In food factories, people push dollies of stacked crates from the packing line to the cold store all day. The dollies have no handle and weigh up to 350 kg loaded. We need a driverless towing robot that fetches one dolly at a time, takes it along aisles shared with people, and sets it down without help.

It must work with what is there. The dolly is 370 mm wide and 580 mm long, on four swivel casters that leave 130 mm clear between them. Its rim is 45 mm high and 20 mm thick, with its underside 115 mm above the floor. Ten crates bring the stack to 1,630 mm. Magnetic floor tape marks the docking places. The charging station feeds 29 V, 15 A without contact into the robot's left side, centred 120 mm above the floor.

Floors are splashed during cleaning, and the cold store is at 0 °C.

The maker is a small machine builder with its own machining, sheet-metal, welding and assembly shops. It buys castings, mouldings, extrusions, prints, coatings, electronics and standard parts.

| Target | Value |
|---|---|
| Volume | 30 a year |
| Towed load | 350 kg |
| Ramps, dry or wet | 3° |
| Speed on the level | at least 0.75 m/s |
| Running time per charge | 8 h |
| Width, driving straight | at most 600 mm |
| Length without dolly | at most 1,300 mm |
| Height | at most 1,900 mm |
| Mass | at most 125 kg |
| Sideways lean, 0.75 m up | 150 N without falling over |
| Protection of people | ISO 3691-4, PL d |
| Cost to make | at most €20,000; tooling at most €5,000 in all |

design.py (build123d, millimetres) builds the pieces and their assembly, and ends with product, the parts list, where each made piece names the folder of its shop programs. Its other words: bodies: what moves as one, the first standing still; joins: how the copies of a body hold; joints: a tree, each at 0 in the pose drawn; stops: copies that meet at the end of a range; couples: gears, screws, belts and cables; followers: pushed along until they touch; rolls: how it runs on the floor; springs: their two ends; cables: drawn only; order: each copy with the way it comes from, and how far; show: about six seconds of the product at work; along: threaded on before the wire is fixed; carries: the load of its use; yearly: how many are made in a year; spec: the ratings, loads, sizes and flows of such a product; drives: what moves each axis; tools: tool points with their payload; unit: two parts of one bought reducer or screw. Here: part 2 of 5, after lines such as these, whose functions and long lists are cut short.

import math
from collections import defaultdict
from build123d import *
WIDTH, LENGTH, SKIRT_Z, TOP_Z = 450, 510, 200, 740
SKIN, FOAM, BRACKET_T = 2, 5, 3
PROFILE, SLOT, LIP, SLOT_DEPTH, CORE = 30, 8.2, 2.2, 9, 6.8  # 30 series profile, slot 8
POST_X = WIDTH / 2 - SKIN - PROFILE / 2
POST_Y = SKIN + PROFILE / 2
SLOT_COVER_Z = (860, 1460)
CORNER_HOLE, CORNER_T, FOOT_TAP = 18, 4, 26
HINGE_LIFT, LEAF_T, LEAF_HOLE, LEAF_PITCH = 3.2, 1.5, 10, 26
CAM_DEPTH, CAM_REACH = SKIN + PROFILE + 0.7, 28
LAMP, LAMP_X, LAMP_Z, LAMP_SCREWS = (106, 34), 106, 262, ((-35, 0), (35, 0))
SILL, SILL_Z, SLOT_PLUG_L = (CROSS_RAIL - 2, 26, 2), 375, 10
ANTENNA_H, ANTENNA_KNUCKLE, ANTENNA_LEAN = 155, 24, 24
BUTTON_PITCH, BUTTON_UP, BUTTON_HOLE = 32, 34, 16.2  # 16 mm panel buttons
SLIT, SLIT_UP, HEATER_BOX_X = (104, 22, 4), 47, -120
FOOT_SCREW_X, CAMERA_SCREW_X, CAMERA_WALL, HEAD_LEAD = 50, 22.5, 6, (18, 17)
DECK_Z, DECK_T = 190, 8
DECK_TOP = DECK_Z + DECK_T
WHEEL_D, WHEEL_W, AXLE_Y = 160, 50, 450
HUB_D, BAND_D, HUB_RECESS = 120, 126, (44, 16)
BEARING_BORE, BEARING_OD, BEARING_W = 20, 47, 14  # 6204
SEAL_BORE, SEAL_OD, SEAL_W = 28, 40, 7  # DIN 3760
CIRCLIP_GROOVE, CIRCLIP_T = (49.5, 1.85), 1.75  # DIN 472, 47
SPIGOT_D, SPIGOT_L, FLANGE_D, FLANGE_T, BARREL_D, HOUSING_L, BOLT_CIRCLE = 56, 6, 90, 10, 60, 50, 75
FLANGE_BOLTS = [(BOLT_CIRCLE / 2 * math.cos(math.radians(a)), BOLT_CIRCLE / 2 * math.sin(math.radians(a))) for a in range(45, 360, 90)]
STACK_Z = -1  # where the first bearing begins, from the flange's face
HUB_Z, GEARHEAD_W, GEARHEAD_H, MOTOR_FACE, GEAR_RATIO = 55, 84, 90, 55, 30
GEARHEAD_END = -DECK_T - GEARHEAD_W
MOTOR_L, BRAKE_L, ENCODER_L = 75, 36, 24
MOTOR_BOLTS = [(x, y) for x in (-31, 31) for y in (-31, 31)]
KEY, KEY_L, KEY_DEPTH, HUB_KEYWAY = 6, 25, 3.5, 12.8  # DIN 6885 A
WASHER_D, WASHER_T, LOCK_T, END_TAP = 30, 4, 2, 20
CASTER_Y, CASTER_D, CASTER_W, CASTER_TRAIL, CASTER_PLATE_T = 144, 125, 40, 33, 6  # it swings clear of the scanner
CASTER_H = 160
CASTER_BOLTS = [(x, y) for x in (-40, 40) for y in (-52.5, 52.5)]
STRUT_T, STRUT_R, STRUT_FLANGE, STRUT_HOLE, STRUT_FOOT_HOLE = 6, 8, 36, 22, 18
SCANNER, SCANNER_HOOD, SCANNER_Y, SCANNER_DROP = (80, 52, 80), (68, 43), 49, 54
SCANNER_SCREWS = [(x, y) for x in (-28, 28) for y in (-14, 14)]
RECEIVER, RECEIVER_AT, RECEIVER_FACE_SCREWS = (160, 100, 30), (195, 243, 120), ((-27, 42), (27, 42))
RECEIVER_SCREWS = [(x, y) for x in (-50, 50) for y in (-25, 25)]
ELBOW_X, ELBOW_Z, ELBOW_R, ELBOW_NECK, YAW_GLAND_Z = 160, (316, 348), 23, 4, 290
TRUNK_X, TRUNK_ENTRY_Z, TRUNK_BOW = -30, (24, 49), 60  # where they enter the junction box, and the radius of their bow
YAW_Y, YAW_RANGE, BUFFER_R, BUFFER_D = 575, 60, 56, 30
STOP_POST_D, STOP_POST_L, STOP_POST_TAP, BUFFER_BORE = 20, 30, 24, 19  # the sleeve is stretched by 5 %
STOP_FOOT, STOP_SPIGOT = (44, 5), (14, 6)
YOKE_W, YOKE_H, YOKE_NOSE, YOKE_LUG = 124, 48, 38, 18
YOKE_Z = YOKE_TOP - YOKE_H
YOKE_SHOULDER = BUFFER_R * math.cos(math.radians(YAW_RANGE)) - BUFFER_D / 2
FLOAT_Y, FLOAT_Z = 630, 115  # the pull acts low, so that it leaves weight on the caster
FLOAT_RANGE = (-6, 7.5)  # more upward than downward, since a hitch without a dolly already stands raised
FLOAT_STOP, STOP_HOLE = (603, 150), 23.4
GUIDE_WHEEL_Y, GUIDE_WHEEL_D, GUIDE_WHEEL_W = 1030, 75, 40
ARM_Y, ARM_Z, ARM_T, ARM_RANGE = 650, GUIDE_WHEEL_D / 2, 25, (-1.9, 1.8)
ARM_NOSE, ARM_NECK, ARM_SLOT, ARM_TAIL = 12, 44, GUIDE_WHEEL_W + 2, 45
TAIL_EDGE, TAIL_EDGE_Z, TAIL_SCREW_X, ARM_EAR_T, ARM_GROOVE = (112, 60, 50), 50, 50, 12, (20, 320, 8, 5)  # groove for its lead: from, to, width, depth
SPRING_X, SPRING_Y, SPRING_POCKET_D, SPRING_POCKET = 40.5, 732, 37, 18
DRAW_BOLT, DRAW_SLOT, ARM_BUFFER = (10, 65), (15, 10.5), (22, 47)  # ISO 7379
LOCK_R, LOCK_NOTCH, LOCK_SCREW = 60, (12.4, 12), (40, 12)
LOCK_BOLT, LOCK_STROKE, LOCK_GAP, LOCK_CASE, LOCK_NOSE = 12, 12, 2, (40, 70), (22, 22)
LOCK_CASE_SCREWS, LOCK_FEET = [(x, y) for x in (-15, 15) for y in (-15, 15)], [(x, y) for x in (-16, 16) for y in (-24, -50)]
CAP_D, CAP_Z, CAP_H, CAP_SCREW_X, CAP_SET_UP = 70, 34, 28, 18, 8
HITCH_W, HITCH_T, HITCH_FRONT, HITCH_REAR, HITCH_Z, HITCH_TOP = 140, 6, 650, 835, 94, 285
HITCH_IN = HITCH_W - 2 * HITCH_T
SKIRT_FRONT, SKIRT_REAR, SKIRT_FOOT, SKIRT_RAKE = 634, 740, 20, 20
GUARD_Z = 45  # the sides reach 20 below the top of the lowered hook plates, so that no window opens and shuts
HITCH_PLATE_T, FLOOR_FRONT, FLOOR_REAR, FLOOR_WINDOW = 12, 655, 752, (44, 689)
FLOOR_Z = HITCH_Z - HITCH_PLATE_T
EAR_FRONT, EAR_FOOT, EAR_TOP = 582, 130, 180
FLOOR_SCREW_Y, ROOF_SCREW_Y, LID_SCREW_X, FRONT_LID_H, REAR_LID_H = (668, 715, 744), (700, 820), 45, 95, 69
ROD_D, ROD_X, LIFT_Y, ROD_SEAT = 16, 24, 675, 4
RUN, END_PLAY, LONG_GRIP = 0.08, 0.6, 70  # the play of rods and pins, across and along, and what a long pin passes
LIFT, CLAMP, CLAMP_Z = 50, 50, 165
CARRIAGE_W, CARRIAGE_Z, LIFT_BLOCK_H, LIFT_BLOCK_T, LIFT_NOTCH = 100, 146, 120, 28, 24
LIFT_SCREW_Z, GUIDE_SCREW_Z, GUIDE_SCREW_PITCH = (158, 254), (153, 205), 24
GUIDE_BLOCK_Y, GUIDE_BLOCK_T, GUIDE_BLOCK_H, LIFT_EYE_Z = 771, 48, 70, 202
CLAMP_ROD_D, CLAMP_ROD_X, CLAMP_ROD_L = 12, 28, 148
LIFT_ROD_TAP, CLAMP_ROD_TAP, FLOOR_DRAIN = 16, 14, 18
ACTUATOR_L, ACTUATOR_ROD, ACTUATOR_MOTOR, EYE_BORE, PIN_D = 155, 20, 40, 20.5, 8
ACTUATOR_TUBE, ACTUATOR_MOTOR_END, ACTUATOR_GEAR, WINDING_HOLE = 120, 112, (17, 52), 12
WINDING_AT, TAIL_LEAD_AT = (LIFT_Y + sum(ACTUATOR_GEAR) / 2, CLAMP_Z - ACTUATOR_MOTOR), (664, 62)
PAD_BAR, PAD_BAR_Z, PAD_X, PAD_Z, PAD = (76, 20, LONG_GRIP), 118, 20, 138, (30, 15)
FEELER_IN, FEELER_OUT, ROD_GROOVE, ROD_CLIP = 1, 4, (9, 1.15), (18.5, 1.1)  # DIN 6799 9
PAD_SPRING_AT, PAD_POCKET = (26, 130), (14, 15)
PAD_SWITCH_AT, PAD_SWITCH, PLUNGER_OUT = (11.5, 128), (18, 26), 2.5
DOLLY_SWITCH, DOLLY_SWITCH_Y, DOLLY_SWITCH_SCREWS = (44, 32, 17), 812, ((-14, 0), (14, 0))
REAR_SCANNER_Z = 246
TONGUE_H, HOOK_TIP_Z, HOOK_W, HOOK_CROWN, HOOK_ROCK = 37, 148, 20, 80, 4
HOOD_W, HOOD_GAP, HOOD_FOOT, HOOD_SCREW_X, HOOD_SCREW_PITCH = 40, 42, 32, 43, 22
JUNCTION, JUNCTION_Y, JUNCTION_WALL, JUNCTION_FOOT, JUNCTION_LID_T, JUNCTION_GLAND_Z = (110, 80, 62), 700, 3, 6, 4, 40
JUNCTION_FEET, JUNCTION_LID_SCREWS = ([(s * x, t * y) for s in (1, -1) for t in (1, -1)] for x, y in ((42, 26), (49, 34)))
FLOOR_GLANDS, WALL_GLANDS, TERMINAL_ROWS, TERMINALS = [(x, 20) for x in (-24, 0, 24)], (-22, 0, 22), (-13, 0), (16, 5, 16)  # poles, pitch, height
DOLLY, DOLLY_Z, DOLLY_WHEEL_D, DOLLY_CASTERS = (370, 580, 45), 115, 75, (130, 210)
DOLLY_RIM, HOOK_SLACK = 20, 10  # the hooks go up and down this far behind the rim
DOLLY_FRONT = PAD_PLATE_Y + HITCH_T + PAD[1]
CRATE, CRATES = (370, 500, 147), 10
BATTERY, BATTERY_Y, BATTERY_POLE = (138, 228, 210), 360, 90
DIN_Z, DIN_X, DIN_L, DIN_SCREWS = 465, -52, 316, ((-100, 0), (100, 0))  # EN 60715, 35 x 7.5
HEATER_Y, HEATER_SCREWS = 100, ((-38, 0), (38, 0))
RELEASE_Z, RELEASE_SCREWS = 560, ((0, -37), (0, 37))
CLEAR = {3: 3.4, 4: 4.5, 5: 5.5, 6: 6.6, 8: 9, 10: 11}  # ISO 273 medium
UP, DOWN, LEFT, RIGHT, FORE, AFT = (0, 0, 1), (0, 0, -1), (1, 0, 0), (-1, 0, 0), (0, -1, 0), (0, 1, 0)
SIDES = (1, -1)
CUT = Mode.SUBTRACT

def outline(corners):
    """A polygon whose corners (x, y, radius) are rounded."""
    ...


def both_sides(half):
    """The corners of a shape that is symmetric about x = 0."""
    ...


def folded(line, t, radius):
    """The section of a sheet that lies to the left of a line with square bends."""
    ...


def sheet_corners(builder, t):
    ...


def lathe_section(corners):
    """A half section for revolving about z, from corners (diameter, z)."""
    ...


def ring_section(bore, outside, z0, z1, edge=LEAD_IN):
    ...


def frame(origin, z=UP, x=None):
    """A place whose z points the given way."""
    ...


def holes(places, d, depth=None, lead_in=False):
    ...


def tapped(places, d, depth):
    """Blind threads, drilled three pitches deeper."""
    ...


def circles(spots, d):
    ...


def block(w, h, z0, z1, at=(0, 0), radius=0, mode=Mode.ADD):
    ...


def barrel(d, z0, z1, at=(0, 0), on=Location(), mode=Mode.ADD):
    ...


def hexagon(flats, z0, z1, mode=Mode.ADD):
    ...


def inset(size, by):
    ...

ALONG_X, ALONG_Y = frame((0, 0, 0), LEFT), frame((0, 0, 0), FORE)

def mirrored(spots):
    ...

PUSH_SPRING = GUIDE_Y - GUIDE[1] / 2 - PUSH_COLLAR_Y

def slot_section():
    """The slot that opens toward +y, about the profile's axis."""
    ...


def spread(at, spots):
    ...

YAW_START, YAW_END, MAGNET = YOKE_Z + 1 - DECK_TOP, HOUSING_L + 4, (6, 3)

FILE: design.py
CAP_SET_SCREWS = [Rot(0, 0, a) * frame((CAP_D / 2, 0, CAP_SET_UP), LEFT) for a in (90, 210, 330)]


def make_sensor_cap():
    seat, room, bore = HOUSING_L - CAP_Z, CAP_H - 6, BARREL_D + 0.1
    with BuildPart() as cap:
        revolve(lathe_section([(CAP_D - 1, 0), (CAP_D, 0.5), (CAP_D, CAP_H - 2), (CAP_D - 4, CAP_H), (17, CAP_H), (16, CAP_H - 0.5), (16, room), (46, room), (46, seat), (bore, seat), (bore, 0.5), (bore + 1, 0)]), Axis.Z)
        holes(mirrored([(CAP_SCREW_X, 0)]), 3)
        holes(CAP_SET_SCREWS, 4, 6)
    return cap.part


LUG_DROP, LUG_FRONT = YOKE_Z - FLOAT_Z + YOKE_LUG, FLOAT_Y - YOKE_LUG - YAW_Y


def make_yoke():
    """About the yaw axis; the lug for the float pin hangs below z = 0, and the shoulders meet the buffer."""
    tail = LUG_FRONT + 2 * YOKE_LUG
    with BuildPart() as yoke:
        with BuildSketch(Plane.XY.offset(-LUG_DROP)) as plan:
            with Locations((0, (tail - YOKE_SHOULDER) / 2)):
                RectangleRounded(YOKE_W, tail + YOKE_SHOULDER, 5)
            Circle(YOKE_NOSE)
            fillet([v for v in plan.vertices() if abs(v.Y + YOKE_SHOULDER) < 0.01 and abs(v.X) < YOKE_NOSE], 11)
        extrude(amount=YOKE_H + LUG_DROP)
        block(YOKE_W, LUG_FRONT + YOKE_NOSE, -LUG_DROP, 0, (0, (LUG_FRONT - YOKE_NOSE) / 2), mode=CUT)
        holes([frame((0, 0, YOKE_H)), frame((0, 0, 0), DOWN)], BEARING_BORE, YOKE_H / 2, lead_in=True)
        block(KEY, HUB_KEYWAY, 0, YOKE_H, (0, HUB_KEYWAY / 2), mode=CUT)
        tapped([frame((x, y, 0), DOWN) for x, y in mirrored([LOCK_SCREW])], 6, 12)
        holes([frame((s * YOKE_W / 2, FLOAT_Y - YAW_Y, FLOAT_Z - YOKE_Z), (s, 0, 0)) for s in SIDES], ROD_D + 2, YOKE_W / 2, lead_in=True)
        tapped([frame((s * YOKE_W / 2, FLOAT_STOP[0] - YAW_Y, FLOAT_STOP[1] - YOKE_Z), (s, 0, 0)) for s in SIDES], 8, 14)
    return yoke.part


LOCK_Z = YOKE_Z - HITCH_T / 2


def make_lock_plate():
    """Lies under the yoke with its flat against the lug. The bolt rides on its rim until the notch comes round."""
    half, depth = LOCK_NOTCH[0] / 2, LOCK_NOTCH[1]
    with BuildPart() as plate:
        with BuildSketch():
            Circle(LOCK_R)
            with Locations((0, LUG_FRONT - 0.2 + LOCK_R)):
                Rectangle(2 * LOCK_R, 2 * LOCK_R, mode=CUT)
            add(outline(both_sides([(half + 2, -LOCK_R - 1), (half, 3 - LOCK_R), (half, depth - LOCK_R, 1.5)])), mode=CUT)
            circles([(0, 0)], CLEAR[8])
            circles(mirrored([LOCK_SCREW]), CLEAR[6])
        extrude(amount=HITCH_T)
    return plate.part


def make_lock_bracket():
    """z runs along the bolt from the solenoid's face, y up."""
    top, half = DECK_Z - LOCK_Z, LOCK_CASE[0] / 2 + 5
    with BuildPart() as bracket:
        extrude(Plane.YZ * folded([(top, LOCK_FEET[1][1] - 12), (top, STRUT_T), (-half, STRUT_T)], STRUT_T, STRUT_R), half, both=True)
        fillet(sheet_corners(bracket, STRUT_T), 4)
        holes([(0, 0)], LOCK_NOSE[0] + 0.3)
        holes(LOCK_CASE_SCREWS, CLEAR[5])
        holes([frame((x, top, z), AFT) for x, z in LOCK_FEET], CLEAR[6], STRUT_T)
    return bracket.part


def make_yaw_stop():
    """Hangs from z = 0: the spigot takes the shear, and the wide foot the moment."""
    (foot_d, foot_t), (spigot_d, spigot_l) = STOP_FOOT, STOP_SPIGOT
    spigot, end = spigot_d - RUN, -foot_t - STOP_POST_L
    with BuildPart() as stop:
        revolve(lathe_section([(0, spigot_l), (spigot - 1, spigot_l), (spigot, spigot_l - 0.5), (spigot, 0), (foot_d - 1, 0), (foot_d, -0.5), (foot_d, 0.5 - foot_t), (foot_d - 1, -foot_t),
                               (STOP_POST_D, -foot_t), (STOP_POST_D, end + 1), (STOP_POST_D - 2, end), (0, end)]), Axis.Z)
        tapped([(0, 0, spigot_l)], 10, STOP_POST_TAP)
    return stop.part


ARM_L, SPRING_SEAT = GUIDE_WHEEL_Y - ARM_Y, ARM_Z + ARM_T / 2 - SPRING_POCKET
ARM_HIP, ARM_CROTCH = SPRING_Y - ARM_Y + SPRING_POCKET_D / 2 + 3, ARM_L - GUIDE_WHEEL_D / 2 - 7.5


def make_guide_arm():
    """About its pivot; it narrows behind the springs, so that the lowered hook plates pass beside it."""
    side, neck, fork, end = YOKE_W / 2, ARM_NECK / 2, LONG_GRIP / 2, ARM_L + ARM_TAIL
    ear, (groove_from, groove_to, groove_w, groove_depth) = TAIL_EDGE[0] / 2, ARM_GROOVE
    seats = [(s * SPRING_X, SPRING_Y - ARM_Y, ARM_T / 2) for s in SIDES]
    with BuildPart() as arm:
        extrude(outline(both_sides([(side, -ARM_NOSE, 3), (side, ARM_HIP, 6), (SPRING_X, ARM_HIP, 9), (neck, ARM_HIP + 70, 30), (neck, ARM_CROTCH - 45, 30), (fork, ARM_CROTCH - 15, 20),
                                    (fork, end - ARM_EAR_T, 9), (ear, end - ARM_EAR_T, 2), (ear, end, 2), (ARM_SLOT / 2, end, 3), (ARM_SLOT / 2, ARM_CROTCH, 9)])), ARM_T / 2, both=True)
        with BuildSketch(Plane.XY.offset(ARM_T / 2)):
            with Locations((0, (groove_from + groove_to) / 2)):
                SlotOverall(groove_to - groove_from, groove_w, 90)
        extrude(amount=-groove_depth, mode=CUT)
        holes([frame((s * TAIL_SCREW_X, end, 0), AFT) for s in SIDES], CLEAR[4], ARM_EAR_T)
        holes(seats, SPRING_POCKET_D, SPRING_POCKET, lead_in=True)
        holes(seats, 8)
        holes([frame((s * side, 0, 0), (s, 0, 0)) for s in SIDES], ROD_D + 2, side, lead_in=True)
        holes([frame((fork, ARM_L, 0), LEFT)], PIN_D)
    return arm.part


def make_float_pin():
    grip, d = HITCH_W / 2 + END_PLAY, ROD_D - RUN
    with BuildPart() as pin:
        revolve(ring_section(0, d, -grip - 5, grip + 5, 1), Axis.Z)
        for s in SIDES:
            revolve(lathe_section([(12, s * grip), (d + 1, s * grip), (d + 1, s * (grip + 1.35)), (12, s * (grip + 1.35))]), Axis.Z, mode=CUT)
    return pin.part


FLOOR_MID, ROOF_MID = FLOOR_Z + HITCH_PLATE_T / 2, HITCH_TOP - HITCH_PLATE_T / 2
HITCH_SIDE_SCREWS = [(y, FLOOR_MID) for y in FLOOR_SCREW_Y] + [(y, ROOF_MID) for y in ROOF_SCREW_Y]
PIVOT_DATUM = Pos(-FLOAT_Y, -FLOAT_Z)  # side plates are drawn in the robot's y and z, about the float pivot
STOP_HOLE_AT = Pos(FLOAT_Y, FLOAT_Z) * Rot(0, 0, -sum(FLOAT_RANGE) / 2) * PIVOT_DATUM * Pos(*FLOAT_STOP)  # centred on the stop screw at the middle of the range


def make_hitch_side():
    with BuildPart() as side:
        with BuildSketch(PIVOT_DATUM):
            add(outline([(EAR_FRONT, EAR_FOOT, 8), (SKIRT_FRONT, EAR_FOOT + EAR_FRONT - SKIRT_FRONT, 8), (SKIRT_FRONT, SKIRT_FOOT, 6), (SKIRT_REAR, SKIRT_FOOT, 6), (SKIRT_REAR + SKIRT_RAKE, GUARD_Z, 6),
                         (HITCH_REAR, GUARD_Z, 8), (HITCH_REAR, HITCH_TOP, 2), (HITCH_FRONT, HITCH_TOP, 2), (HITCH_FRONT, EAR_TOP, 8), (EAR_FRONT, EAR_TOP, 8)]))
            circles([(FLOAT_Y, FLOAT_Z), (ARM_Y, ARM_Z)], ROD_D)
            circles([STOP_HOLE_AT], STOP_HOLE)
            circles([WINDING_AT], WINDING_HOLE)  # behind its plug, a key winds the clamp open by hand
            circles([TAIL_LEAD_AT], WINDING_HOLE)
            circles(spread((DOLLY_SWITCH_Y, PAD_Z), DOLLY_SWITCH_SCREWS), 4)
            circles(HITCH_SIDE_SCREWS, CLEAR[5])
        extrude(amount=HITCH_T)
    return side.part


def edge_places(ys):
    return [frame((s * HITCH_IN / 2, y - LIFT_Y, HITCH_PLATE_T / 2), (s, 0, 0)) for s in SIDES for y in ys]


def make_hitch_floor():
    """About the middle between the lift rods; the lowered clamp actuator passes between its legs."""
    front, rear, window, sill = FLOOR_FRONT - LIFT_Y, FLOOR_REAR - LIFT_Y, FLOOR_WINDOW[0] / 2, FLOOR_WINDOW[1] - LIFT_Y
    with BuildPart() as floor:
        with BuildSketch():
            add(outline(both_sides([(HITCH_IN / 2, front, 3), (HITCH_IN / 2, rear, 3), (window, rear, 3), (window, sill, 7)])))
            with Locations(*mirrored([(SPRING_X, SPRING_Y - LIFT_Y)])):
                SlotOverall(*DRAW_SLOT, 90, mode=CUT)
        extrude(amount=HITCH_PLATE_T)
        holes(mirrored([(ROD_X, 0)]), CLEAR[8])
        holes([(s * ROD_X, 0, HITCH_PLATE_T) for s in SIDES], ROD_D, ROD_SEAT, lead_in=True)
        holes([(0, 0)], FLOOR_DRAIN)
        tapped(edge_places(FLOOR_SCREW_Y), 5, 12)
    return floor.part


HOOD_SCREWS = mirrored([(HOOD_SCREW_X, GUIDE_BLOCK_Y + s * HOOD_SCREW_PITCH / 2) for s in SIDES])
ROOF_WAYS = {35: [(0, GUIDE_BLOCK_Y)], 37: [(0, GUIDE_BLOCK_Y + ACTUATOR_MOTOR)], 20: spread((0, JUNCTION_Y), FLOOR_GLANDS)}  # by diameter
ROOF_END_SCREWS = [frame((s * LID_SCREW_X, y - LIFT_Y, HITCH_PLATE_T / 2), way) for y, way in ((HITCH_FRONT, FORE), (HITCH_REAR, AFT)) for s in SIDES]


def make_hitch_roof():
    with BuildPart() as roof:
        block(HITCH_IN, HITCH_REAR - HITCH_FRONT, 0, HITCH_PLATE_T, (0, (HITCH_FRONT + HITCH_REAR) / 2 - LIFT_Y), 2)
        holes(mirrored([(ROD_X, 0)]), CLEAR[8])
        holes([frame((s * ROD_X, 0, 0), DOWN) for s in SIDES], ROD_D, ROD_SEAT, lead_in=True)
        for d, spots in ROOF_WAYS.items():
            holes(spread((0, -LIFT_Y), spots), d)
        holes(spread((0, -LIFT_Y), HOOD_SCREWS), 5)
        holes(spread((0, JUNCTION_Y - LIFT_Y), JUNCTION_FEET), 4)
        tapped(edge_places(ROOF_SCREW_Y), 5, 12)
        tapped(ROOF_END_SCREWS, 4, 10)
    return roof.part


def lid_blank(height):
    """Hangs from the line of its screws."""
    with BuildSketch() as blank:
        with Locations((0, (HITCH_PLATE_T - height) / 2)):
            RectangleRounded(HITCH_W, height, 2)
        circles(mirrored([(LID_SCREW_X, 0)]), CLEAR[4])
    return blank.sketch


def make_hitch_lid():
    """Reaches down to the yoke, and covers the lift block's whole way."""
    with BuildPart() as lid:
        extrude(lid_blank(FRONT_LID_H), SKIN)
    return lid.part


def make_scanner_lid():
    with BuildPart() as lid:
        extrude(lid_blank(REAR_LID_H), SKIN)
        holes(spread((0, REAR_SCANNER_Z - ROOF_MID), SCANNER_SCREWS), CLEAR[4])
    return lid.part


LIFT_ROD_Z = HITCH_Z - ROD_SEAT
LIFT_ROD_L = HITCH_TOP - HITCH_PLATE_T + ROD_SEAT - LIFT_ROD_Z


def make_lift_rod():
    with BuildPart() as rod:
        revolve(ring_section(0, ROD_D - RUN, 0, LIFT_ROD_L), Axis.Z)
        tapped([frame((0, 0, 0), DOWN), frame((0, 0, LIFT_ROD_L))], 8, LIFT_ROD_TAP)
    return rod.part


ROD_CLIP_Z = FEELER_IN + PAD_BAR[1] + FEELER_OUT


def make_clamp_rod():
    """Stands on the pad plate; the opening bar takes it along by the clip in its groove."""
    groove_d, groove_w = ROD_GROOVE
    with BuildPart() as rod:
        revolve(ring_section(0, CLAMP_ROD_D - RUN, 0, CLAMP_ROD_L), Axis.Z)
        revolve(lathe_section([(groove_d, ROD_CLIP_Z), (CLAMP_ROD_D, ROD_CLIP_Z), (CLAMP_ROD_D, ROD_CLIP_Z + groove_w), (groove_d, ROD_CLIP_Z + groove_w)]), Axis.Z, mode=CUT)
        tapped([frame((0, 0, 0), DOWN)], 6, CLAMP_ROD_TAP)
    return rod.part


def clevis_pin(grip):
    """The head stands on z = 0; the groove takes a DIN 6799 6 clip."""
    d = PIN_D - RUN
    with BuildPart() as pin:
        revolve(lathe_section([(0, -grip - 4), (d - 1, -grip - 4), (d, -grip - 3.5), (d, 0), (12, 0), (12, 2.5), (11, 3), (0, 3)]), Axis.Z)
        revolve(lathe_section([(6, -grip), (d + 1, -grip), (d + 1, -grip - 0.75), (6, -grip - 0.75)]), Axis.Z, mode=CUT)
    return pin.part


def make_short_pin():
    return clevis_pin(GUIDE_BLOCK_T + END_PLAY)


def make_long_pin():
    return clevis_pin(LONG_GRIP + END_PLAY)


LIFT_BLOCK_SCREWS = [frame((s * CARRIAGE_W / 2, 0, z - CARRIAGE_Z), (s, 0, 0)) for s in SIDES for z in LIFT_SCREW_Z]


def make_lift_block():
    """Its bushes stand further apart than the lift actuator stands from them."""
    section = both_sides([(CARRIAGE_W / 2, 0, 2), (CARRIAGE_W / 2, LIFT_BLOCK_H, 2), (LIFT_NOTCH / 2, LIFT_BLOCK_H, 2), (LIFT_NOTCH / 2, LONG_GRIP, 5.5)])
    with BuildPart() as lift:
        extrude(Plane.XZ * outline(section), LIFT_BLOCK_T / 2, both=True)
        holes([frame((s * ROD_X, 0, z), way) for s in SIDES for z, way in ((0, DOWN), (LIFT_BLOCK_H, UP))], ROD_D + 2, LIFT_BLOCK_H / 2, lead_in=True)
        holes([frame((0, LIFT_BLOCK_T / 2, CLAMP_Z - CARRIAGE_Z), AFT)], EYE_BORE, LIFT_BLOCK_T, lead_in=True)
        holes([(0, 0, LONG_GRIP)], PIN_D, LONG_GRIP, lead_in=True)
        tapped(LIFT_BLOCK_SCREWS, 6, 11.5)
    return lift.part


EYE_DEPTH, TUBE_BORE = 26, 33
GUIDE_BLOCK_SCREWS = [frame((s * CARRIAGE_W / 2, t * GUIDE_SCREW_PITCH / 2, z - CARRIAGE_Z), (s, 0, 0)) for s in SIDES for t, z in zip(SIDES, GUIDE_SCREW_Z)]


def make_guide_block():
    axis, back = CLAMP_Z - CARRIAGE_Z, GUIDE_BLOCK_T / 2
    with BuildPart() as guide:
        extrude(Plane.XZ * outline(both_sides([(CARRIAGE_W / 2, 0, 2), (CARRIAGE_W / 2, GUIDE_BLOCK_H, 2)])), back, both=True)
        holes([frame((s * CLAMP_ROD_X, t * back, axis), (0, t, 0)) for s in SIDES for t in SIDES], CLAMP_ROD_D + 2, back, lead_in=True)
        holes([frame((0, back, axis), AFT)], TUBE_BORE)
        holes([(0, 0, GUIDE_BLOCK_H)], EYE_BORE, EYE_DEPTH, lead_in=True)
        holes([frame((0, back, LIFT_EYE_Z - CARRIAGE_Z), AFT)], PIN_D, GUIDE_BLOCK_T, lead_in=True)
        tapped(GUIDE_BLOCK_SCREWS, 6, 12)
    return guide.part


def pad_outline():
    return outline(both_sides([(PAD_BAR[0] / 2, 0, 6), (PAD_BAR[0] / 2, PAD_BAR[2], 6)]))


def make_pad_bar():
    _, t, h = PAD_BAR
    axis = CLAMP_Z - PAD_BAR_Z
    with BuildPart() as bar:
        extrude(Plane.XZ * pad_outline(), t / 2, both=True)
        holes([frame((0, -t / 2, axis), FORE)], EYE_BORE, t, lead_in=True)
        holes([frame((s * CLAMP_ROD_X, -t / 2, axis), FORE) for s in SIDES], CLAMP_ROD_D + 2, t, lead_in=True)
        holes([frame((s * PAD_SPRING_AT[0], t / 2, PAD_SPRING_AT[1] - PAD_BAR_Z), AFT) for s in SIDES], *PAD_POCKET, lead_in=True)
        holes([frame((PAD_SWITCH_AT[0], 0, PAD_SWITCH_AT[1] - PAD_BAR_Z), FORE)], 8)
        holes([(0, 0, h)], PIN_D, h, lead_in=True)
    return bar.part

def make_pad_plate():
    """Covers the whole bar, so that whatever the jaw meets, it meets through the springs."""
    with BuildPart() as plate:
        extrude(pad_outline(), HITCH_T, dir=UP)
        holes(mirrored([(CLAMP_ROD_X, CLAMP_Z - PAD_BAR_Z)]), CLEAR[6])
        holes(mirrored([(PAD_X, PAD_Z - PAD_BAR_Z)]), 6)
    return plate.part


HOOK_SCREWS = [(LIFT_Y, z) for z in LIFT_SCREW_Z] + [(GUIDE_BLOCK_Y + t * GUIDE_SCREW_PITCH / 2, z) for t, z in zip(SIDES, GUIDE_SCREW_Z)]


def make_hook_plate():
    """The dolly's rim stands on the tongue. The hook's face is crowned at the height of the pads, so that the clamped rim can rock."""
    front, back, drop = LIFT_Y - LIFT_BLOCK_T / 2, GUIDE_BLOCK_Y + GUIDE_BLOCK_T / 2, FLOOR_REAR + 6
    low, hook, rock = DOLLY_Z - TONGUE_H, DOLLY_FRONT + DOLLY_RIM, math.radians(HOOK_ROCK)
    apex = hook - HOOK_CROWN * (1 / math.cos(rock) - 1)
    face = [(apex + abs(z - PAD_Z) * math.tan(rock), z, *radius) for z, *radius in ((HOOK_TIP_Z, 3), (PAD_Z, HOOK_CROWN), (DOLLY_Z,))]
    with BuildPart() as plate:
        with BuildSketch(PIVOT_DATUM):
            add(outline([(front, CARRIAGE_Z, 3), (drop, CARRIAGE_Z, 4), (drop, low, 24), (hook + HOOK_W, low, 12), (hook + HOOK_W, HOOK_TIP_Z, 8), *face, (back, DOLLY_Z, 8),
                         (back, CARRIAGE_Z + GUIDE_BLOCK_H, 3), (back - GUIDE_BLOCK_T, CARRIAGE_Z + GUIDE_BLOCK_H, 10), (front + LIFT_BLOCK_T, CARRIAGE_Z + LIFT_BLOCK_H, 10), (front, CARRIAGE_Z + LIFT_BLOCK_H, 3)]))
            circles([(hook, DOLLY_Z)], 7)
            circles(HOOK_SCREWS, CLEAR[6])
        extrude(amount=HITCH_T)
    return plate.part


HOOD_EYE = LIFT_EYE_Z + ACTUATOR_L - HITCH_TOP


def make_actuator_bracket():
    """Stands on the hitch's roof, with x = 0 on the actuator's axis."""
    with BuildPart() as bracket:
        extrude(Plane.XZ * folded([(HOOD_GAP / 2, HOOD_EYE + 12), (HOOD_GAP / 2, 0), (HOOD_GAP / 2 + HOOD_FOOT, 0)], BRACKET_T, 4), HOOD_W / 2, both=True)
        fillet(sheet_corners(bracket, BRACKET_T), 5)
        holes([frame((0, 0, HOOD_EYE), LEFT)], PIN_D)
        holes([(HOOD_SCREW_X, s * HOOD_SCREW_PITCH / 2) for s in SIDES], CLEAR[5])
    return bracket.part


FLOAT_SPRING = (6.5, 36, FLOOR_Z - SPRING_SEAT)  # wire, outside, fitted length
BUMPER_SPRING = (1.8, 21, PUSH_SPRING)
PAD_SPRING = (1.4, 13, PAD_POCKET[1] + FEELER_IN)


def coil(wire, outside, length):
    with BuildPart() as spring:
        with BuildSketch():
            Circle(outside / 2)
            circles([(0, 0)], outside - 2 * wire)
        extrude(amount=length)
    return spring.part


def make_float_spring():
    return coil(*FLOAT_SPRING)


def make_bumper_spring():
    return coil(*BUMPER_SPRING)


def make_pad_spring():
    return coil(*PAD_SPRING)


# ---------------------------------------------------------------- bought pieces: fasteners and machine parts
CAP_HEAD = {3: (5.5, 2.5), 4: (7, 3), 5: (8.5, 4), 6: (10, 5), 8: (13, 6), 10: (16, 8)}  # ISO 4762: head, key
BUTTON_HEAD = {3: (5.7, 2), 4: (7.6, 2.5), 5: (9.5, 3), 6: (10.5, 4), 8: (14, 5)}  # ISO 7380


def shank(d, length):
    tip = min(0.12 * d, 0.6)
    return [(0, -length), (d - 2 * tip, -length), (d, tip - length), (d, 0)]


def cap_screw(d, length):
    head, key = CAP_HEAD[d]
    with BuildPart() as screw:
        revolve(lathe_section([*shank(d, length), (head, 0), (head, 0.9 * d), (0.9 * head, d), (0, d)]), Axis.Z)
        hexagon(key, 0.45 * d, d, CUT)
    return screw.part


def button_screw(d, length):
    (head, key), h = BUTTON_HEAD[d], 0.55 * d
    with BuildPart() as screw:
        revolve(lathe_section([*shank(d, length), (head, 0), (head, 0.15 * h), (0.9 * head, 0.4 * h), (0.68 * head, 0.78 * h), (1.25 * key, h), (0, h)]), Axis.Z)
        hexagon(key, 0.4 * h, h, CUT)
    return screw.part


def make_draw_bolt():
    """The shoulder stands on z = 0."""
    d, length = DRAW_BOLT
    with BuildPart() as bolt:
        revolve(lathe_section([*shank(8, 13), (d, 0), (d, length), (16, length), (16, length + 7), (0, length + 7)]), Axis.Z)
        hexagon(5, length + 3, length + 7, CUT)
    return bolt.part


def tapping_screw(d, length):
    with BuildPart() as screw:
        revolve(lathe_section([(0, -length), (0.6, -length), (d, 2.3 - length), (d, 0), (5.5, 0), (5.5, 1.4), (3.6, 2.4), (0, 2.4)]), Axis.Z)
        block(2.8, 0.7, 1.1, 2.4, mode=CUT)
        block(0.7, 2.8, 1.1, 2.4, mode=CUT)
    return screw.part


def threaded_rod(d, length, key=0):
    with BuildPart() as rod:
        revolve(lathe_section([*shank(d, length), (0, 0)]), Axis.Z)
        if key:
            hexagon(key, -2, 0, CUT)
    return rod.part


def ring(bore, outside, z0, z1):
    with BuildPart() as piece:
        barrel(outside, z0, z1)
        if bore:
            holes([(0, 0)], bore)
    return piece.part


def nut(d, flats, h, collar=0):
    with BuildPart() as piece:
        hexagon(flats, 0, h)
        if collar:
            barrel(0.9 * flats, h, h + collar)
        holes([(0, 0)], d)
    return piece.part


def e_clip(groove, outside, t):
    with BuildPart() as clip:
        barrel(outside, 0, t)
        holes([(0, 0)], groove)
        block(outside / 2, 0.84 * groove, 0, t, (outside / 4, 0), mode=CUT)
    return clip.part


def circlip(bore, outside, t):
    with BuildPart() as clip:
        barrel(outside, 0, t)
        holes([(0, 0)], bore)
        block(outside / 2, outside / 10, 0, t, (outside / 2, 0), mode=CUT)
    return clip.part


def make_shaft_seal():
    with BuildPart() as seal:
        revolve(lathe_section([(SEAL_OD + 0.2, 0), (SEAL_OD + 0.2, SEAL_W), (SEAL_BORE + 2, SEAL_W), (SEAL_BORE, 3), (SEAL_BORE, 2), (SEAL_BORE + 3, 2), (SEAL_BORE + 5, 5), (SEAL_OD - 4, 5), (SEAL_OD - 4, 0)]), Axis.Z)
    return seal.part


def make_key():
    with BuildPart() as key:
        with BuildSketch():
            SlotOverall(KEY_L, KEY)
        extrude(amount=KEY)
    return key.part


def bush(bore, length, flange=0):
    with BuildPart() as piece:
        barrel(bore + 2.07, -length, 0)
        if flange:
            barrel(bore + 8, 0, flange)
        holes([(0, 0)], bore)
    return piece.part


def slot_nut(d):
    """z = 0 is the profile's face, x runs along its slot."""
    with BuildPart() as piece:
        extrude(Plane.YZ * outline(both_sides([(3.9, -0.7), (3.9, -LIP), (7.6, -LIP), (7.6, -4.8), (4.2, -8.2)])), 8, both=True)
        holes([(0, 0)], d)
    return piece.part


def make_corner_bracket():
    """Cast bracket with its legs along +x and +z."""
    leg, width, t = 28, 20, CORNER_T
    with BuildPart() as bracket:
        extrude(Plane.XZ * outline([(0, 0), (leg, 0), (leg, t + 2), (t + 2, leg), (0, leg)]), width / 2, both=True)
        block(leg, width - 5, t, leg, (t + leg / 2, 0), mode=CUT)
        holes([(CORNER_HOLE, 0), frame((0, 0, CORNER_HOLE), LEFT)], CLEAR[6])
    return bracket.part


def buffer(d, h, stud, length, socket=0, edge=1):
    """Rubber buffer on z = 0 with its stud pointing down."""
    with BuildPart() as piece:
        revolve(lathe_section([*shank(stud, length), (d, 0), (d, h, edge), (0, h)]), Axis.Z)
        if socket:
            holes([(0, 0, h)], stud, socket)
    return piece.part


def make_clinch_nut():
    with BuildPart() as piece:
        revolve(lathe_section([(4, -0.9), (5.4, -0.9), (5.4, 0), (7.9, 0), (7.9, 2), (4, 2)]), Axis.Z)
    return piece.part


def make_end_cap():
    with BuildPart() as cap:
        block(PROFILE, PROFILE, 0, 3, radius=2)
        fillet(cap.edges().group_by(Axis.Z)[-1], 1.5)
        barrel(CORE + 0.09, -10, 0)
    return cap.part


def make_slot_cover():
    """y = 0 is the profile's face; the barbs catch behind its lips."""
    side = SLOT / 2 - 0.05
    half = [(side, 0), (side, -LIP), (side + 0.55, -LIP), (side, -LIP - 1.5), (side - 0.8, -LIP - 1.5), (side - 0.8, -0.8)]
    with BuildPart() as cover:
        extrude(outline(both_sides(half)), SLOT_COVER_Z[1] - SLOT_COVER_Z[0], dir=UP)
    return cover.part


def make_slot_plug():
    with BuildPart() as plug:
        extrude(slot_section(), SLOT_PLUG_L, dir=UP)
    return plug.part


def gland(d, flats, h, bore):
    with BuildPart() as piece:
        revolve(lathe_section([(d, -8), (d, h - 12), (flats - 1, h - 12), (flats - 1, h - 4), (d - 2, h), (0, h), (0, -8)]), Axis.Z)
        hexagon(flats, 0, 4)
        hexagon(flats, 8, h - 9)
        holes([(0, 0)], bore)
    return piece.part


def elbow_gland(d, flats, h, bore):
    """A gland behind a quarter bend. Its thread lies along z, and its nose points along x."""
    nose = split(gland(d, flats, h, bore), Plane.XY.offset(ELBOW_NECK))
    with BuildPart() as piece:
        barrel(d, -8, ELBOW_NECK)
        hexagon(flats, 0, ELBOW_NECK)
        holes([(0, 0)], bore)
        with BuildSketch(Plane.XY.offset(ELBOW_NECK)):
            Circle(d / 2)
            circles([(0, 0)], bore)
        revolve(axis=Axis((ELBOW_R, 0, ELBOW_NECK), AFT), revolution_arc=90)
        add(frame((ELBOW_R - ELBOW_NECK, 0, ELBOW_NECK + ELBOW_R), LEFT) * nose)
    return piece.part


def grommet(hole, t, bore):
    with BuildPart() as piece:
        revolve(lathe_section([(bore, -t - 2), (hole, -t - 2), (hole + 1.4, -t), (hole, -t), (hole, 0), (hole + 5, 0), (hole + 5, 2, 1), (bore, 2)]), Axis.Z)
    return piece.part


def hinge_leaf(side):
    """The fixed leaf (1) carries the pin, the moving leaf (-1) the middle knuckle."""
    axis = frame((0, 0, HINGE_LIFT), AFT)
    with BuildPart() as leaf:
        block(12, 42, 0, LEAF_T, (side * 9.2, 0), 1)
        for y0, y1 in (((-21, -7), (7, 21)) if side > 0 else ((-6.8, 6.8),)):
            barrel(5.4, y0, y1, on=axis)
            block(3.8, y1 - y0, 0, LEAF_T, (side * 2.4, (y0 + y1) / 2))
        barrel(3 if side > 0 else 3.1, -21, 21, on=axis, mode=Mode.ADD if side > 0 else CUT)
        holes([(side * LEAF_HOLE, s * LEAF_PITCH / 2) for s in SIDES], CLEAR[3])
    return leaf.part


def make_latch_body():
    with BuildPart() as body:
        revolve(lathe_section([(10.2, 0.2 - CAM_DEPTH), (16, 0.2 - CAM_DEPTH), (16, 0), (22, 0), (20, 3), (10.2, 3)]), Axis.Z)
    return body.part


def make_latch_knob():
    with BuildPart() as knob:
        barrel(10, -CAM_DEPTH, 3.2)
        barrel(16, 3.2, 7)
        block(26, 6, 7, 17, radius=2.5)
        block(8, 8, -CAM_DEPTH - BRACKET_T + 0.2, -CAM_DEPTH, radius=1)
        holes([frame((0, 0, -CAM_DEPTH - BRACKET_T), DOWN)], 5, 12)
    return knob.part


# ---------------------------------------------------------------- bought pieces: drives
GEAR_MID = GEARHEAD_END + GEARHEAD_W / 2
GEAR_INPUT = frame((MOTOR_FACE, 0, GEAR_MID), LEFT)


def make_gearhead_case():
    """z runs along the axle, x toward the motor."""
    with BuildPart() as case:
        block(MOTOR_FACE + GEARHEAD_H / 2, GEARHEAD_H, GEARHEAD_END + 1, -DECK_T, ((MOTOR_FACE - GEARHEAD_H / 2) / 2, 0), 6)
        holes([(0, 0)], 32.2)
        barrel(62.4, GEAR_MID - 15.2, GEAR_MID + 15.2, mode=CUT)
        holes([(x, y, -DECK_T) for x, y in FLANGE_BOLTS], 6, 16)
        holes([GEAR_INPUT], 50.05, 3.5)
        holes([GEAR_INPUT], 16, 6)
        barrel(22.2, -26, -5.8, on=GEAR_INPUT, mode=CUT)
        holes([GEAR_INPUT * Pos(x, y) for x, y in MOTOR_BOLTS], 5, 12)
    return case.part


def make_gearhead_output():
    with BuildPart() as output:
        barrel(32, GEARHEAD_END, -DECK_T)
        barrel(62, GEAR_MID - 15, GEAR_MID + 15)
        holes([(0, 0)], BEARING_BORE)
        block(KEY, HUB_KEYWAY, GEARHEAD_END, -DECK_T, (0, HUB_KEYWAY / 2), mode=CUT)
    return output.part


def make_gearhead_input():
    with BuildPart() as pinion:
        barrel(22, -23.8, -6)
        barrel(12, -21, -6, mode=CUT)
        block(8, 2, -21, -6, (0, 6))
    return pinion.part


def make_motor_stator():
    with BuildPart() as motor:
        block(78, 78, 0, 8, radius=6)
        barrel(50, -3, 0)
        barrel(76, 8, MOTOR_L)
        block(24, 14, 40, 64, (0, 43), 2)
        holes([(0, 0)], 12.2)
        barrel(41, 11.8, MOTOR_L - 9.8, mode=CUT)
        holes(MOTOR_BOLTS, CLEAR[5])
    return motor.part


def make_motor_rotor():
    with BuildPart() as rotor:
        barrel(12, -20, MOTOR_L + BRAKE_L + 12)
        barrel(40, 12, MOTOR_L - 10)
        barrel(52, MOTOR_L + 6, MOTOR_L + 11)  # brake disc
        block(12, 2, -20, -5, (0, 6), mode=CUT)
    return rotor.part


def make_motor_brake():
    with BuildPart() as brake:
        barrel(72, 0, BRAKE_L)
        block(12, 16, 14, 18, (38, 0), 2)  # hand release
        holes([(0, 0)], 12.6)
        barrel(53, 5.7, 11.3, mode=CUT)
    return brake.part


def make_motor_encoder():
    with BuildPart() as encoder:
        revolve(lathe_section([(12.6, 0), (56, 0), (56, ENCODER_L, 3), (0, ENCODER_L), (0, 14), (12.6, 14)]), Axis.Z)
    return encoder.part


def make_tyre():
    with BuildPart() as tyre:
        revolve(lathe_section([(BAND_D, 0), (WHEEL_D - 8, 0, 3), (WHEEL_D, 5, 6), (WHEEL_D, WHEEL_W - 5, 6), (WHEEL_D - 8, WHEEL_W, 3), (BAND_D, WHEEL_W)]), Axis.Z)
    return tyre.part


CASTER_DROP = CASTER_H - CASTER_D / 2


def make_caster_plate():
    with BuildPart() as plate:
        block(110, 135, -CASTER_PLATE_T, 0, radius=10)
        revolve(lathe_section([(0, -CASTER_PLATE_T), (72, -CASTER_PLATE_T), (72, -13), (20, -13), (20, -24.2), (34, -24.2), (34, -28), (0, -28)]), Axis.Z)
        holes(CASTER_BOLTS, CLEAR[8])
    return plate.part


def make_caster_fork():
    leg = outline([(-32, -16), (38, -16), (CASTER_TRAIL + 16, -CASTER_DROP - 14, 12), (CASTER_TRAIL - 14, -CASTER_DROP - 14, 12)])
    with BuildPart() as fork:
        barrel(80, -24, -13.1)
        for x in (-CASTER_W / 2 - 6, CASTER_W / 2 + 2):
            extrude(Plane.YZ.offset(x) * leg, 4)
        axle = frame((0, CASTER_TRAIL, -CASTER_DROP), LEFT)
        barrel(12, -CASTER_W / 2 - 2, CASTER_W / 2 + 2, on=axle)
        for z in (-CASTER_W / 2 - 13, CASTER_W / 2 + 6):
            barrel(19, z, z + 7, on=axle)
        barrel(20.2, -30, 0, mode=CUT)
    return fork.part


def make_caster_wheel():
    w = CASTER_W / 2
    half = [(12.1, w + 1.8), (36, w + 1.8), (40, w - 10), (CASTER_D - 44, w - 10), (CASTER_D - 40, w), (CASTER_D, w, 9)]
    with BuildPart() as wheel:
        revolve(lathe_section([*half, *[(c[0], -c[1], *c[2:]) for c in reversed(half)]]), Axis.Z)
    return wheel.part


def make_guide_wheel():
    w, bore = GUIDE_WHEEL_W / 2, PIN_D + 0.05
    half = [(bore, w + 0.8), (12, w + 0.8), (12, w - 1), (24, w - 1), (28, w - 5), (GUIDE_WHEEL_D - 26, w - 5), (GUIDE_WHEEL_D - 22, w), (GUIDE_WHEEL_D, w, 5)]
    with BuildPart() as wheel:
        revolve(lathe_section([*half, *[(c[0], -c[1], *c[2:]) for c in reversed(half)]]), Axis.Z)
    return wheel.part


PISTON = (54, 64)


def actuator_case(stroke, eye):
    """z runs from the rear eye along the rod; the motor lies toward +y."""
    with BuildPart() as case:
        barrel(ACTUATOR_ROD, -9, ACTUATOR_GEAR[0])
        block(40, ACTUATOR_MOTOR + 40, *ACTUATOR_GEAR, (0, ACTUATOR_MOTOR / 2), 8)
        barrel(32, ACTUATOR_GEAR[1], ACTUATOR_TUBE)
        barrel(34, ACTUATOR_GEAR[1], ACTUATOR_MOTOR_END, (0, ACTUATOR_MOTOR))
        barrel(26.2, PISTON[0], PISTON[1] + stroke, mode=CUT)
        barrel(ACTUATOR_ROD + 0.1, PISTON[0], ACTUATOR_TUBE, mode=CUT)
        holes([eye], PIN_D + 0.1)
        holes([frame((s * 20, ACTUATOR_MOTOR, sum(ACTUATOR_GEAR) / 2), (s, 0, 0)) for s in SIDES], 8, 6)  # sockets for winding it by hand
    return case.part


def make_actuator_rod():
    """About its eye."""
    with BuildPart() as rod:
        barrel(ACTUATOR_ROD, PISTON[0] - ACTUATOR_L, 9)
        barrel(26, PISTON[0] - ACTUATOR_L, PISTON[1] - ACTUATOR_L)
        holes([ALONG_Y], PIN_D + 0.1)
    return rod.part


ARMATURE = (-50, -20)


def make_yaw_lock():
    """Its face lies at z = 0; the nose guides the bolt."""
    with BuildPart() as case:
        block(LOCK_CASE[0], LOCK_CASE[0], -LOCK_CASE[1], 0, radius=2)
        barrel(LOCK_NOSE[0], 0, LOCK_NOSE[1])
        barrel(20.2, ARMATURE[0], ARMATURE[1] + LOCK_STROKE, mode=CUT)
        barrel(LOCK_BOLT + 0.1, ARMATURE[0], LOCK_NOSE[1], mode=CUT)
        holes(LOCK_CASE_SCREWS, 5, 12)
    return case.part


def make_yaw_lock_bolt():
    tip = LOCK_NOSE[1] + 1
    with BuildPart() as bolt:
        revolve(lathe_section([(0, ARMATURE[0]), (20, ARMATURE[0]), (20, ARMATURE[1]), (LOCK_BOLT, ARMATURE[1]), (LOCK_BOLT, tip - 1), (LOCK_BOLT - 2, tip), (0, tip)]), Axis.Z)
    return bolt.part


# ---------------------------------------------------------------- bought pieces: electrics and sensors
def tapped_case(w, h, depth, spots, d, radius=3):
    """A unit whose back, on z = 0, has blind threads."""
    with BuildPart() as case:
        block(w, h, 0, depth, radius=radius)
        holes([frame((x, y, 0), DOWN) for x, y in spots], d, min(depth - 2, 10))
    return case.part


def flanged_case(base, case, spots, fins=0, screw=4):
    """A unit on a 3 mm flange with holes for screws."""
    w, h, depth = case
    with BuildPart() as unit:
        block(*base, 0, 3, radius=2)
        block(w, h, 3, depth, radius=3)
        for k in range(fins):
            block(3, h, depth - 6, depth, ((k - (fins - 1) / 2) * (w - 16) / fins, 0), mode=CUT)
        holes(spots, CLEAR[screw])
    return unit.part


DIN_H, DIN_UNIT_H = 7.5, 90


def make_din_rail():
    half = [(13.5, 0), (13.5, DIN_H - 1), (17.5, DIN_H - 1), (17.5, DIN_H), (12.5, DIN_H), (12.5, 1)]
    with BuildPart() as rail:
        extrude(Plane.YZ * outline(both_sides(half)), DIN_L / 2, both=True)
        holes(DIN_SCREWS, CLEAR[4])
    return rail.part


def din_unit(w, depth, poles, lever=False):
    """Clips over the rail's lips; terminal screws stand along both shoulders."""
    half = [(0, DIN_H), (17.5, DIN_H), (17.5, DIN_H - 1), (16.7, DIN_H - 1), (16.7, 4.5), (18, 3), (DIN_UNIT_H / 2, 3), (DIN_UNIT_H / 2, depth - 14), (24, depth - 14), (24, depth)]
    with BuildPart() as unit:
        extrude(Plane.YZ * outline(both_sides(half[1:])), w / 2, both=True)
        holes([((k - (poles - 1) / 2) * w / poles, s * 35, depth - 14) for k in range(poles) for s in SIDES], 5, 4)
        if lever:
            block(w - 6, 8, depth, depth + 10, (0, 6), 2)
    return unit.part


def make_battery():
    w, length, h = BATTERY
    with BuildPart() as battery:
        block(w, length, 0, h, radius=6)
        fillet(battery.edges().group_by(Axis.Z)[-1], 4)
        for s in SIDES:
            barrel(18, h, h + 8, (0, s * BATTERY_POLE))
    return battery.part


def snap_in(size, depth, proud, face):
    """A panel unit with a bezel, a recessed face and two spring barbs."""
    w, h = size
    with BuildPart() as unit:
        block(w + 4, h + 4, 0, proud, radius=2)
        block(w - 0.3, h - 0.3, -depth, 0, radius=1.2)
        extrude(Plane.YZ * outline(both_sides([(h / 2 + 0.5, -SKIN), (h / 2 - 0.3, -SKIN - 6)])), 4, both=True)
        for x, y, a, b in face:
            block(a, b, proud - 1, proud, (x, y), 0.8, CUT)
    return unit.part


def make_lamp_lens():
    with BuildPart() as lens:
        block(LAMP[0] - 6, LAMP[1] - 6, 0, 20, radius=9)
        fillet(lens.edges().group_by(Axis.Z)[-1], 8)
    return lens.part


BUTTON_DEPTH = 30


def push_button(head, proud, neck=0):
    with BuildPart() as button:
        barrel(15, -BUTTON_DEPTH, -14)
        barrel(16, -14, 0)
        barrel(19, 0, 3 + neck)
        revolve(lathe_section([(0, 3 + neck), (head, 3 + neck), (head, proud, min(head / 6, proud - neck - 4)), (0, proud)]), Axis.Z)
    return button.part


def make_antenna_base():
    with BuildPart() as base:
        revolve(lathe_section([(0, -10), (6.35, -10), (6.35, 0), (11, 0), (11, ANTENNA_KNUCKLE - 6), (0, ANTENNA_KNUCKLE - 6)]), Axis.Z)
        for s in SIDES:
            block(6, 2, ANTENNA_KNUCKLE - 6, ANTENNA_KNUCKLE + 2, (0, s * 3.6))
    return base.part


def make_antenna_whip():
    """About its knuckle."""
    top = ANTENNA_H - ANTENNA_KNUCKLE
    with BuildPart() as whip:
        revolve(lathe_section([(0, 4), (11, 4), (11, 24), (9, 30), (8, top, 3), (0, top)]), Axis.Z)
        barrel(11, -2.6, 2.6, on=ALONG_Y)
    return whip.part


def make_scanner_hood():
    with BuildPart() as hood:
        revolve(lathe_section([(0, 0), (SCANNER_HOOD[0], 0), (SCANNER_HOOD[0] - 8, SCANNER_HOOD[1], 4), (0, SCANNER_HOOD[1])]), Axis.Z)
    return hood.part


def make_camera():
    with BuildPart() as camera:
        add(tapped_case(90, 25, 25, mirrored([(CAMERA_SCREW_X, 0)]), 3, 10))
        holes([(x, 0, 25) for x in (-25, 0, 25)], 9, 1.5)
    return camera.part


def make_heating_film():
    with BuildPart() as film:
        block(120, 36, 0, 0.5, radius=3)
        block(*inset(SLIT, 4)[:2], 0, 0.5, radius=2, mode=CUT)
    return film.part


def make_heater_box():
    """Stands on the crossbar, with a tab down its rear face."""
    with BuildPart() as box:
        block(70, 55, 0, 110, (0, 2.5), 4)
        block(60, 2, -28, 0, (0, PROFILE / 2 + 1))
        holes([frame((s * 20, 0, -PROFILE / 2), FORE) for s in SIDES], CLEAR[5])
    return box.part


def make_fan_heater():
    with BuildPart() as heater:
        add(flanged_case((88, 20), (60, 90, 80), HEATER_SCREWS))
        for y in range(-36, 37, 12):
            block(44, 6, 72, 80, (0, y), 1, CUT)
    return heater.part


def screwed_through(size, spots):
    """A sensor with holes for M4 through its case."""
    w, h, depth = size
    with BuildPart() as sensor:
        block(w, h, 0, depth, radius=2)
        holes(spots, CLEAR[4])
    return sensor.part


def make_release_lever():
    with BuildPart() as lever:
        add(flanged_case((26, 90), (24, 50, 24), RELEASE_SCREWS, screw=5))
        block(110, 12, 24, 32, (50, 0), 4)
    return lever.part


def make_charge_receiver():
    with BuildPart() as receiver:
        add(tapped_case(*RECEIVER, RECEIVER_SCREWS, 5, 10))
        holes([(x, y, RECEIVER[2]) for x, y in RECEIVER_FACE_SCREWS], 4, 10)
    return receiver.part


TAIL_SCREWS = mirrored([(TAIL_SCREW_X, ARM_Z - TAIL_EDGE_Z)])


def make_tail_edge():
    """Foam on an aluminium back, which lies at z = 0. It switches within 5, and gives 30 more."""
    w, h, depth = TAIL_EDGE
    with BuildPart() as edge:
        extrude(Plane.XZ * outline(both_sides([(w / 2, 0), (w / 2, depth, 25)])), h / 2, both=True)
        holes([frame((x, y, 0), DOWN) for x, y in TAIL_SCREWS], 4, 10)
    return edge.part


def make_pad_switch():
    """Its neck points down from z = 0."""
    with BuildPart() as switch:
        revolve(lathe_section([(4.1, -16), (8, -16), (8, 0), (PAD_SWITCH[0], 0), (PAD_SWITCH[0], PAD_SWITCH[1], 1), (0, PAD_SWITCH[1]), (0, 8), (6.2, 8), (6.2, 4 - PLUNGER_OUT), (4.1, 4 - PLUNGER_OUT)]), Axis.Z)
    return switch.part


def make_pad_plunger():
    tip = -PAD_BAR[1] - FEELER_IN
    with BuildPart() as plunger:
        revolve(lathe_section([(0, tip), (4, tip, 1), (4, 4), (6, 4), (6, 8 - FEELER_IN), (0, 8 - FEELER_IN)]), Axis.Z)
    return plunger.part


TRUNK_ENTRIES = [frame((TRUNK_X, -JUNCTION[1] / 2, z), FORE) for z in TRUNK_ENTRY_Z]
LEAD_ENTRIES = [frame((x, y, JUNCTION_FOOT), DOWN) for x, y in FLOOR_GLANDS] + [frame((-JUNCTION[0] / 2, y, JUNCTION_GLAND_Z), RIGHT) for y in WALL_GLANDS]
JUNCTION_FLOOR = JUNCTION_FOOT + JUNCTION_WALL


def make_junction_box():
    """Stands on four feet, over the lift rods' screws. Each lead has a gland of its own, and ends on two terminal strips."""
    (w, length, h), (poles, pitch, high) = JUNCTION, TERMINALS
    with BuildPart() as box:
        block(w, length, JUNCTION_FOOT, h, radius=5)
        block(w - 2 * JUNCTION_WALL, length - 2 * JUNCTION_WALL, JUNCTION_FLOOR, h, radius=2, mode=CUT)
        for foot, corner_at in zip(JUNCTION_FEET, JUNCTION_LID_SCREWS):
            barrel(12, 0, JUNCTION_FOOT, foot)
            barrel(9, JUNCTION_FLOOR, h, corner_at)
        for y in TERMINAL_ROWS:
            block(poles * pitch, 11, JUNCTION_FLOOR, JUNCTION_FLOOR + high, (0, y))
        holes([((k - (poles - 1) / 2) * pitch, y, JUNCTION_FLOOR + high) for k in range(poles) for y in TERMINAL_ROWS], 3, 4)
        for d, entries in ((16, TRUNK_ENTRIES), (12, LEAD_ENTRIES)):
            for entry in entries:
                barrel(d + 5, -8, -1, on=entry)
            holes(entries, d, 8)
        holes(JUNCTION_FEET, CLEAR[4])
        holes([(x, y, h) for x, y in JUNCTION_LID_SCREWS], 4, 10)
    return box.part


def make_junction_lid():
    with BuildPart() as lid:
        block(*JUNCTION[:2], 0, JUNCTION_LID_T, radius=5)
        holes(JUNCTION_LID_SCREWS, CLEAR[4])
        holes([(0, 0)], BUTTON_HOLE)
    return lid.part


def make_magnet():
    with BuildPart() as magnet:
        revolve(ring_section(0, MAGNET[0], 0, MAGNET[1], 0.3), Axis.Z)
    return magnet.part


def make_yaw_sensor():
    with BuildPart() as sensor:
        block(46, 14, 0, 3, radius=5)
        barrel(15.9, -5, 0)
        barrel(27, 0, 16)
        holes(mirrored([(CAP_SCREW_X, 0)]), CLEAR[3])
    return sensor.part


# ---------------------------------------------------------------- the load: dolly and crates
def make_dolly_deck():
    w, length, h = DOLLY
    with BuildPart() as deck:
        block(w, length, 0, h, radius=18)
        fillet(deck.edges().group_by(Axis.Z)[-1], 4)
        block(w - 2 * DOLLY_RIM, length - 2 * DOLLY_RIM, 0, h - 6, radius=8, mode=CUT)
        for spot in mirrored([(DOLLY_CASTERS[0], s * DOLLY_CASTERS[1]) for s in SIDES]):
            block(60, 70, 0, h - 6, spot, 6)
    return deck.part


def make_dolly_fork():
    drop = DOLLY_Z - DOLLY_WHEEL_D / 2
    with BuildPart() as fork:
        barrel(56, -22, 0)
        for x in (-18, 15):
            extrude(Plane.YZ.offset(x) * outline([(-20, -20), (20, -20), (34, -drop - 9, 7), (14, -drop - 9, 7)]), 3)
        barrel(8, -16, 16, on=frame((0, 24, -drop), LEFT))
    return fork.part


def make_dolly_wheel():
    with BuildPart() as wheel:
        revolve(lathe_section([(8.1, -14.8), (DOLLY_WHEEL_D, -14.8, 6), (DOLLY_WHEEL_D, 14.8, 6), (8.1, 14.8)]), Axis.Z)
    return wheel.part


def make_crate():
    w, length, h = CRATE
    with BuildPart() as crate:
        block(w - 16, length - 16, 0, h, radius=12)
        block(w, length, h - 16, h, radius=18)
        for spot in mirrored([(w / 2 - 36, s * (length / 2 - 8)) for s in SIDES] + [(w / 2 - 8, s * (length / 2 - 36)) for s in SIDES]):
            block(12, 12, 0, h - 16, spot)
        block(w - 22, length - 22, 4, h, radius=9, mode=CUT)
        with BuildSketch(Plane.XZ):
            with Locations((0, 108)):
                Rectangle(104, 24)
            with Locations(*mirrored([(x, 98) for x in (76, 102, 128)])):
                Rectangle(12, 44)
        extrude(amount=length, both=True, mode=CUT)
        with BuildSketch(Plane.YZ):
            with Locations(*mirrored([(y, z) for y in (122, 154, 186) for z in (42, 98)])):
                Rectangle(16, 44)
        extrude(amount=w, both=True, mode=CUT)
    return crate.part


# ---------------------------------------------------------------- where each copy goes, and in what order
# Every machine screw without a spring washer or lock nut goes in with medium threadlocker.
places, bodies, joins, order = defaultdict(list), defaultdict(list, chassis=[]), [], []
slot_nuts = defaultdict(list)


def fit(piece, *spots, body="chassis"):
    """Places copies of a piece on a body, and gives their names."""
    first = len(places[piece]) + 1
    places[piece] += spots
    names = [f"{piece}-{first + k}" for k in range(len(spots))]
    bodies[body] += names
    return names


def place_of(copy):
    piece, number = copy.rsplit("-", 1)
    return places[piece][int(number) - 1]


def numbers(vector):
    return [round(v, 3) + 0.0 for v in vector]


def facing(place, sign=1):
    return numbers(place.z_axis.direction * sign)


def put(copies, way=None, travel=60):
    return {"put": copies, "from": list(way), "travel": travel} if way else {"put": copies}


def group(name, steps, way, travel):
    return [{"group": name, "steps": steps}, put(["@" + name], way, travel)]


def join(copies, other, kind):
    joins.extend([copy, other, kind] for copy in copies)
    return copies


def screws(piece, spots, body="chassis", travel=60):
    """Places fasteners, and gives one step for each way that they come from."""
    ways = defaultdict(list)
    for copy, spot in zip(fit(piece, *spots, body=body), spots):
        ways[tuple(facing(spot))].append(copy)
    return [put(copies, way, travel) for way, copies in ways.items()]


def on(place, spots, z=0):
    return [place * Pos(x, y, z) for x, y in spots]


def turned_over(spots):
    return [spot * Rot(180, 0, 0) for spot in spots]


def to_profile(d, length, spots, grip):
    """Button screws through `grip` of other pieces into slot nuts."""
    for spot in spots:
        face = (spot * Pos(0, 0, -grip)).position
        core = (spot * Pos(0, 0, -grip - PROFILE / 2)).position
        host = next(c for c, size in PROFILES.items() if (p := (place_of(c).inverse() * Pos(core)).position) and math.hypot(p.X, p.Y) < 0.01 and 0 < p.Z < size)
        slot_nuts[host] += fit(f"Slot nut M{d}", frame(face, facing(spot), facing(place_of(host))))
    return screws(f"Button screw M{d}x{length}", spots)


def corner(origin, first, second):
    """A bracket whose legs run along `first` and `second`."""
    place = frame(origin, second, first)
    return [put(fit("Corner bracket", place), numbers((Vector(first) + Vector(second)).normalized()), 40),
            *to_profile(6, 12, [place * Pos(CORNER_HOLE, 0, CORNER_T), place * frame((CORNER_T, 0, CORNER_HOLE), LEFT)], CORNER_T)]


def under_deck(spots, grip=0):
    return [frame((x, y, DECK_Z - grip), DOWN) for x, y in spots]


def cartridge(place, shaft, body, keys):
    """Housing, seal, two bearings with their spacers, shaft and circlip. The outer rings push into H7 between shoulder and circlip; keys are tapped into P9 slots."""
    back = facing(place, -1)
    housing = fit("Bearing housing", place)
    seats = [place * Pos(0, 0, STACK_Z + k * BEARING_W) for k in range(3)]
    outer, inner = fit("Bearing outer ring", seats[2], seats[0]), fit("Bearing inner ring", seats[2], seats[0], body=body)
    spindle = fit(shaft, place, body=body)
    join(inner, spindle[0], "press")
    return [put(housing), put(join(fit("Shaft seal", place * Pos(0, 0, HOUSING_L - SEAL_W)), housing[0], "press"), facing(place), 20),
            put([outer[0], inner[0]], back), put(spindle, facing(place), 150),
            put(fit("Inner spacer", seats[1], body=body), back, 130), put(fit("Outer spacer", seats[1]), back, 130), put([outer[1], inner[1]], back, 110),
            put(join(fit("Circlip", place * Pos(0, 0, STACK_Z - CIRCLIP_T)), housing[0], "snap"), back, 110),
            put(join(fit("Key", *[place * frame((0, BEARING_BORE / 2 - KEY_DEPTH, z), AFT, UP) for z in keys], body=body), spindle[0], "press"), numbers(place.y_axis.direction), 70)]


def locked(piece, spots, body="chassis"):
    """M8 screws on spring washers."""
    return [*screws("Lock washer M8", spots, body), *screws(piece, [spot * Pos(0, 0, LOCK_T) for spot in spots], body)]


def end_screw(place, body):
    return [put(fit("End washer", place, body=body), facing(place), 40), *locked("Cap screw M8x20", [place * Pos(0, 0, WASHER_T)], body)]


# Deck and frame
posts = fit("Mast post", *[Pos(s * POST_X, POST_Y, DECK_TOP) for s in SIDES])

uprights = fit("Rear upright", *[Pos(s * POST_X, LENGTH - POST_Y, DECK_TOP) for s in SIDES])
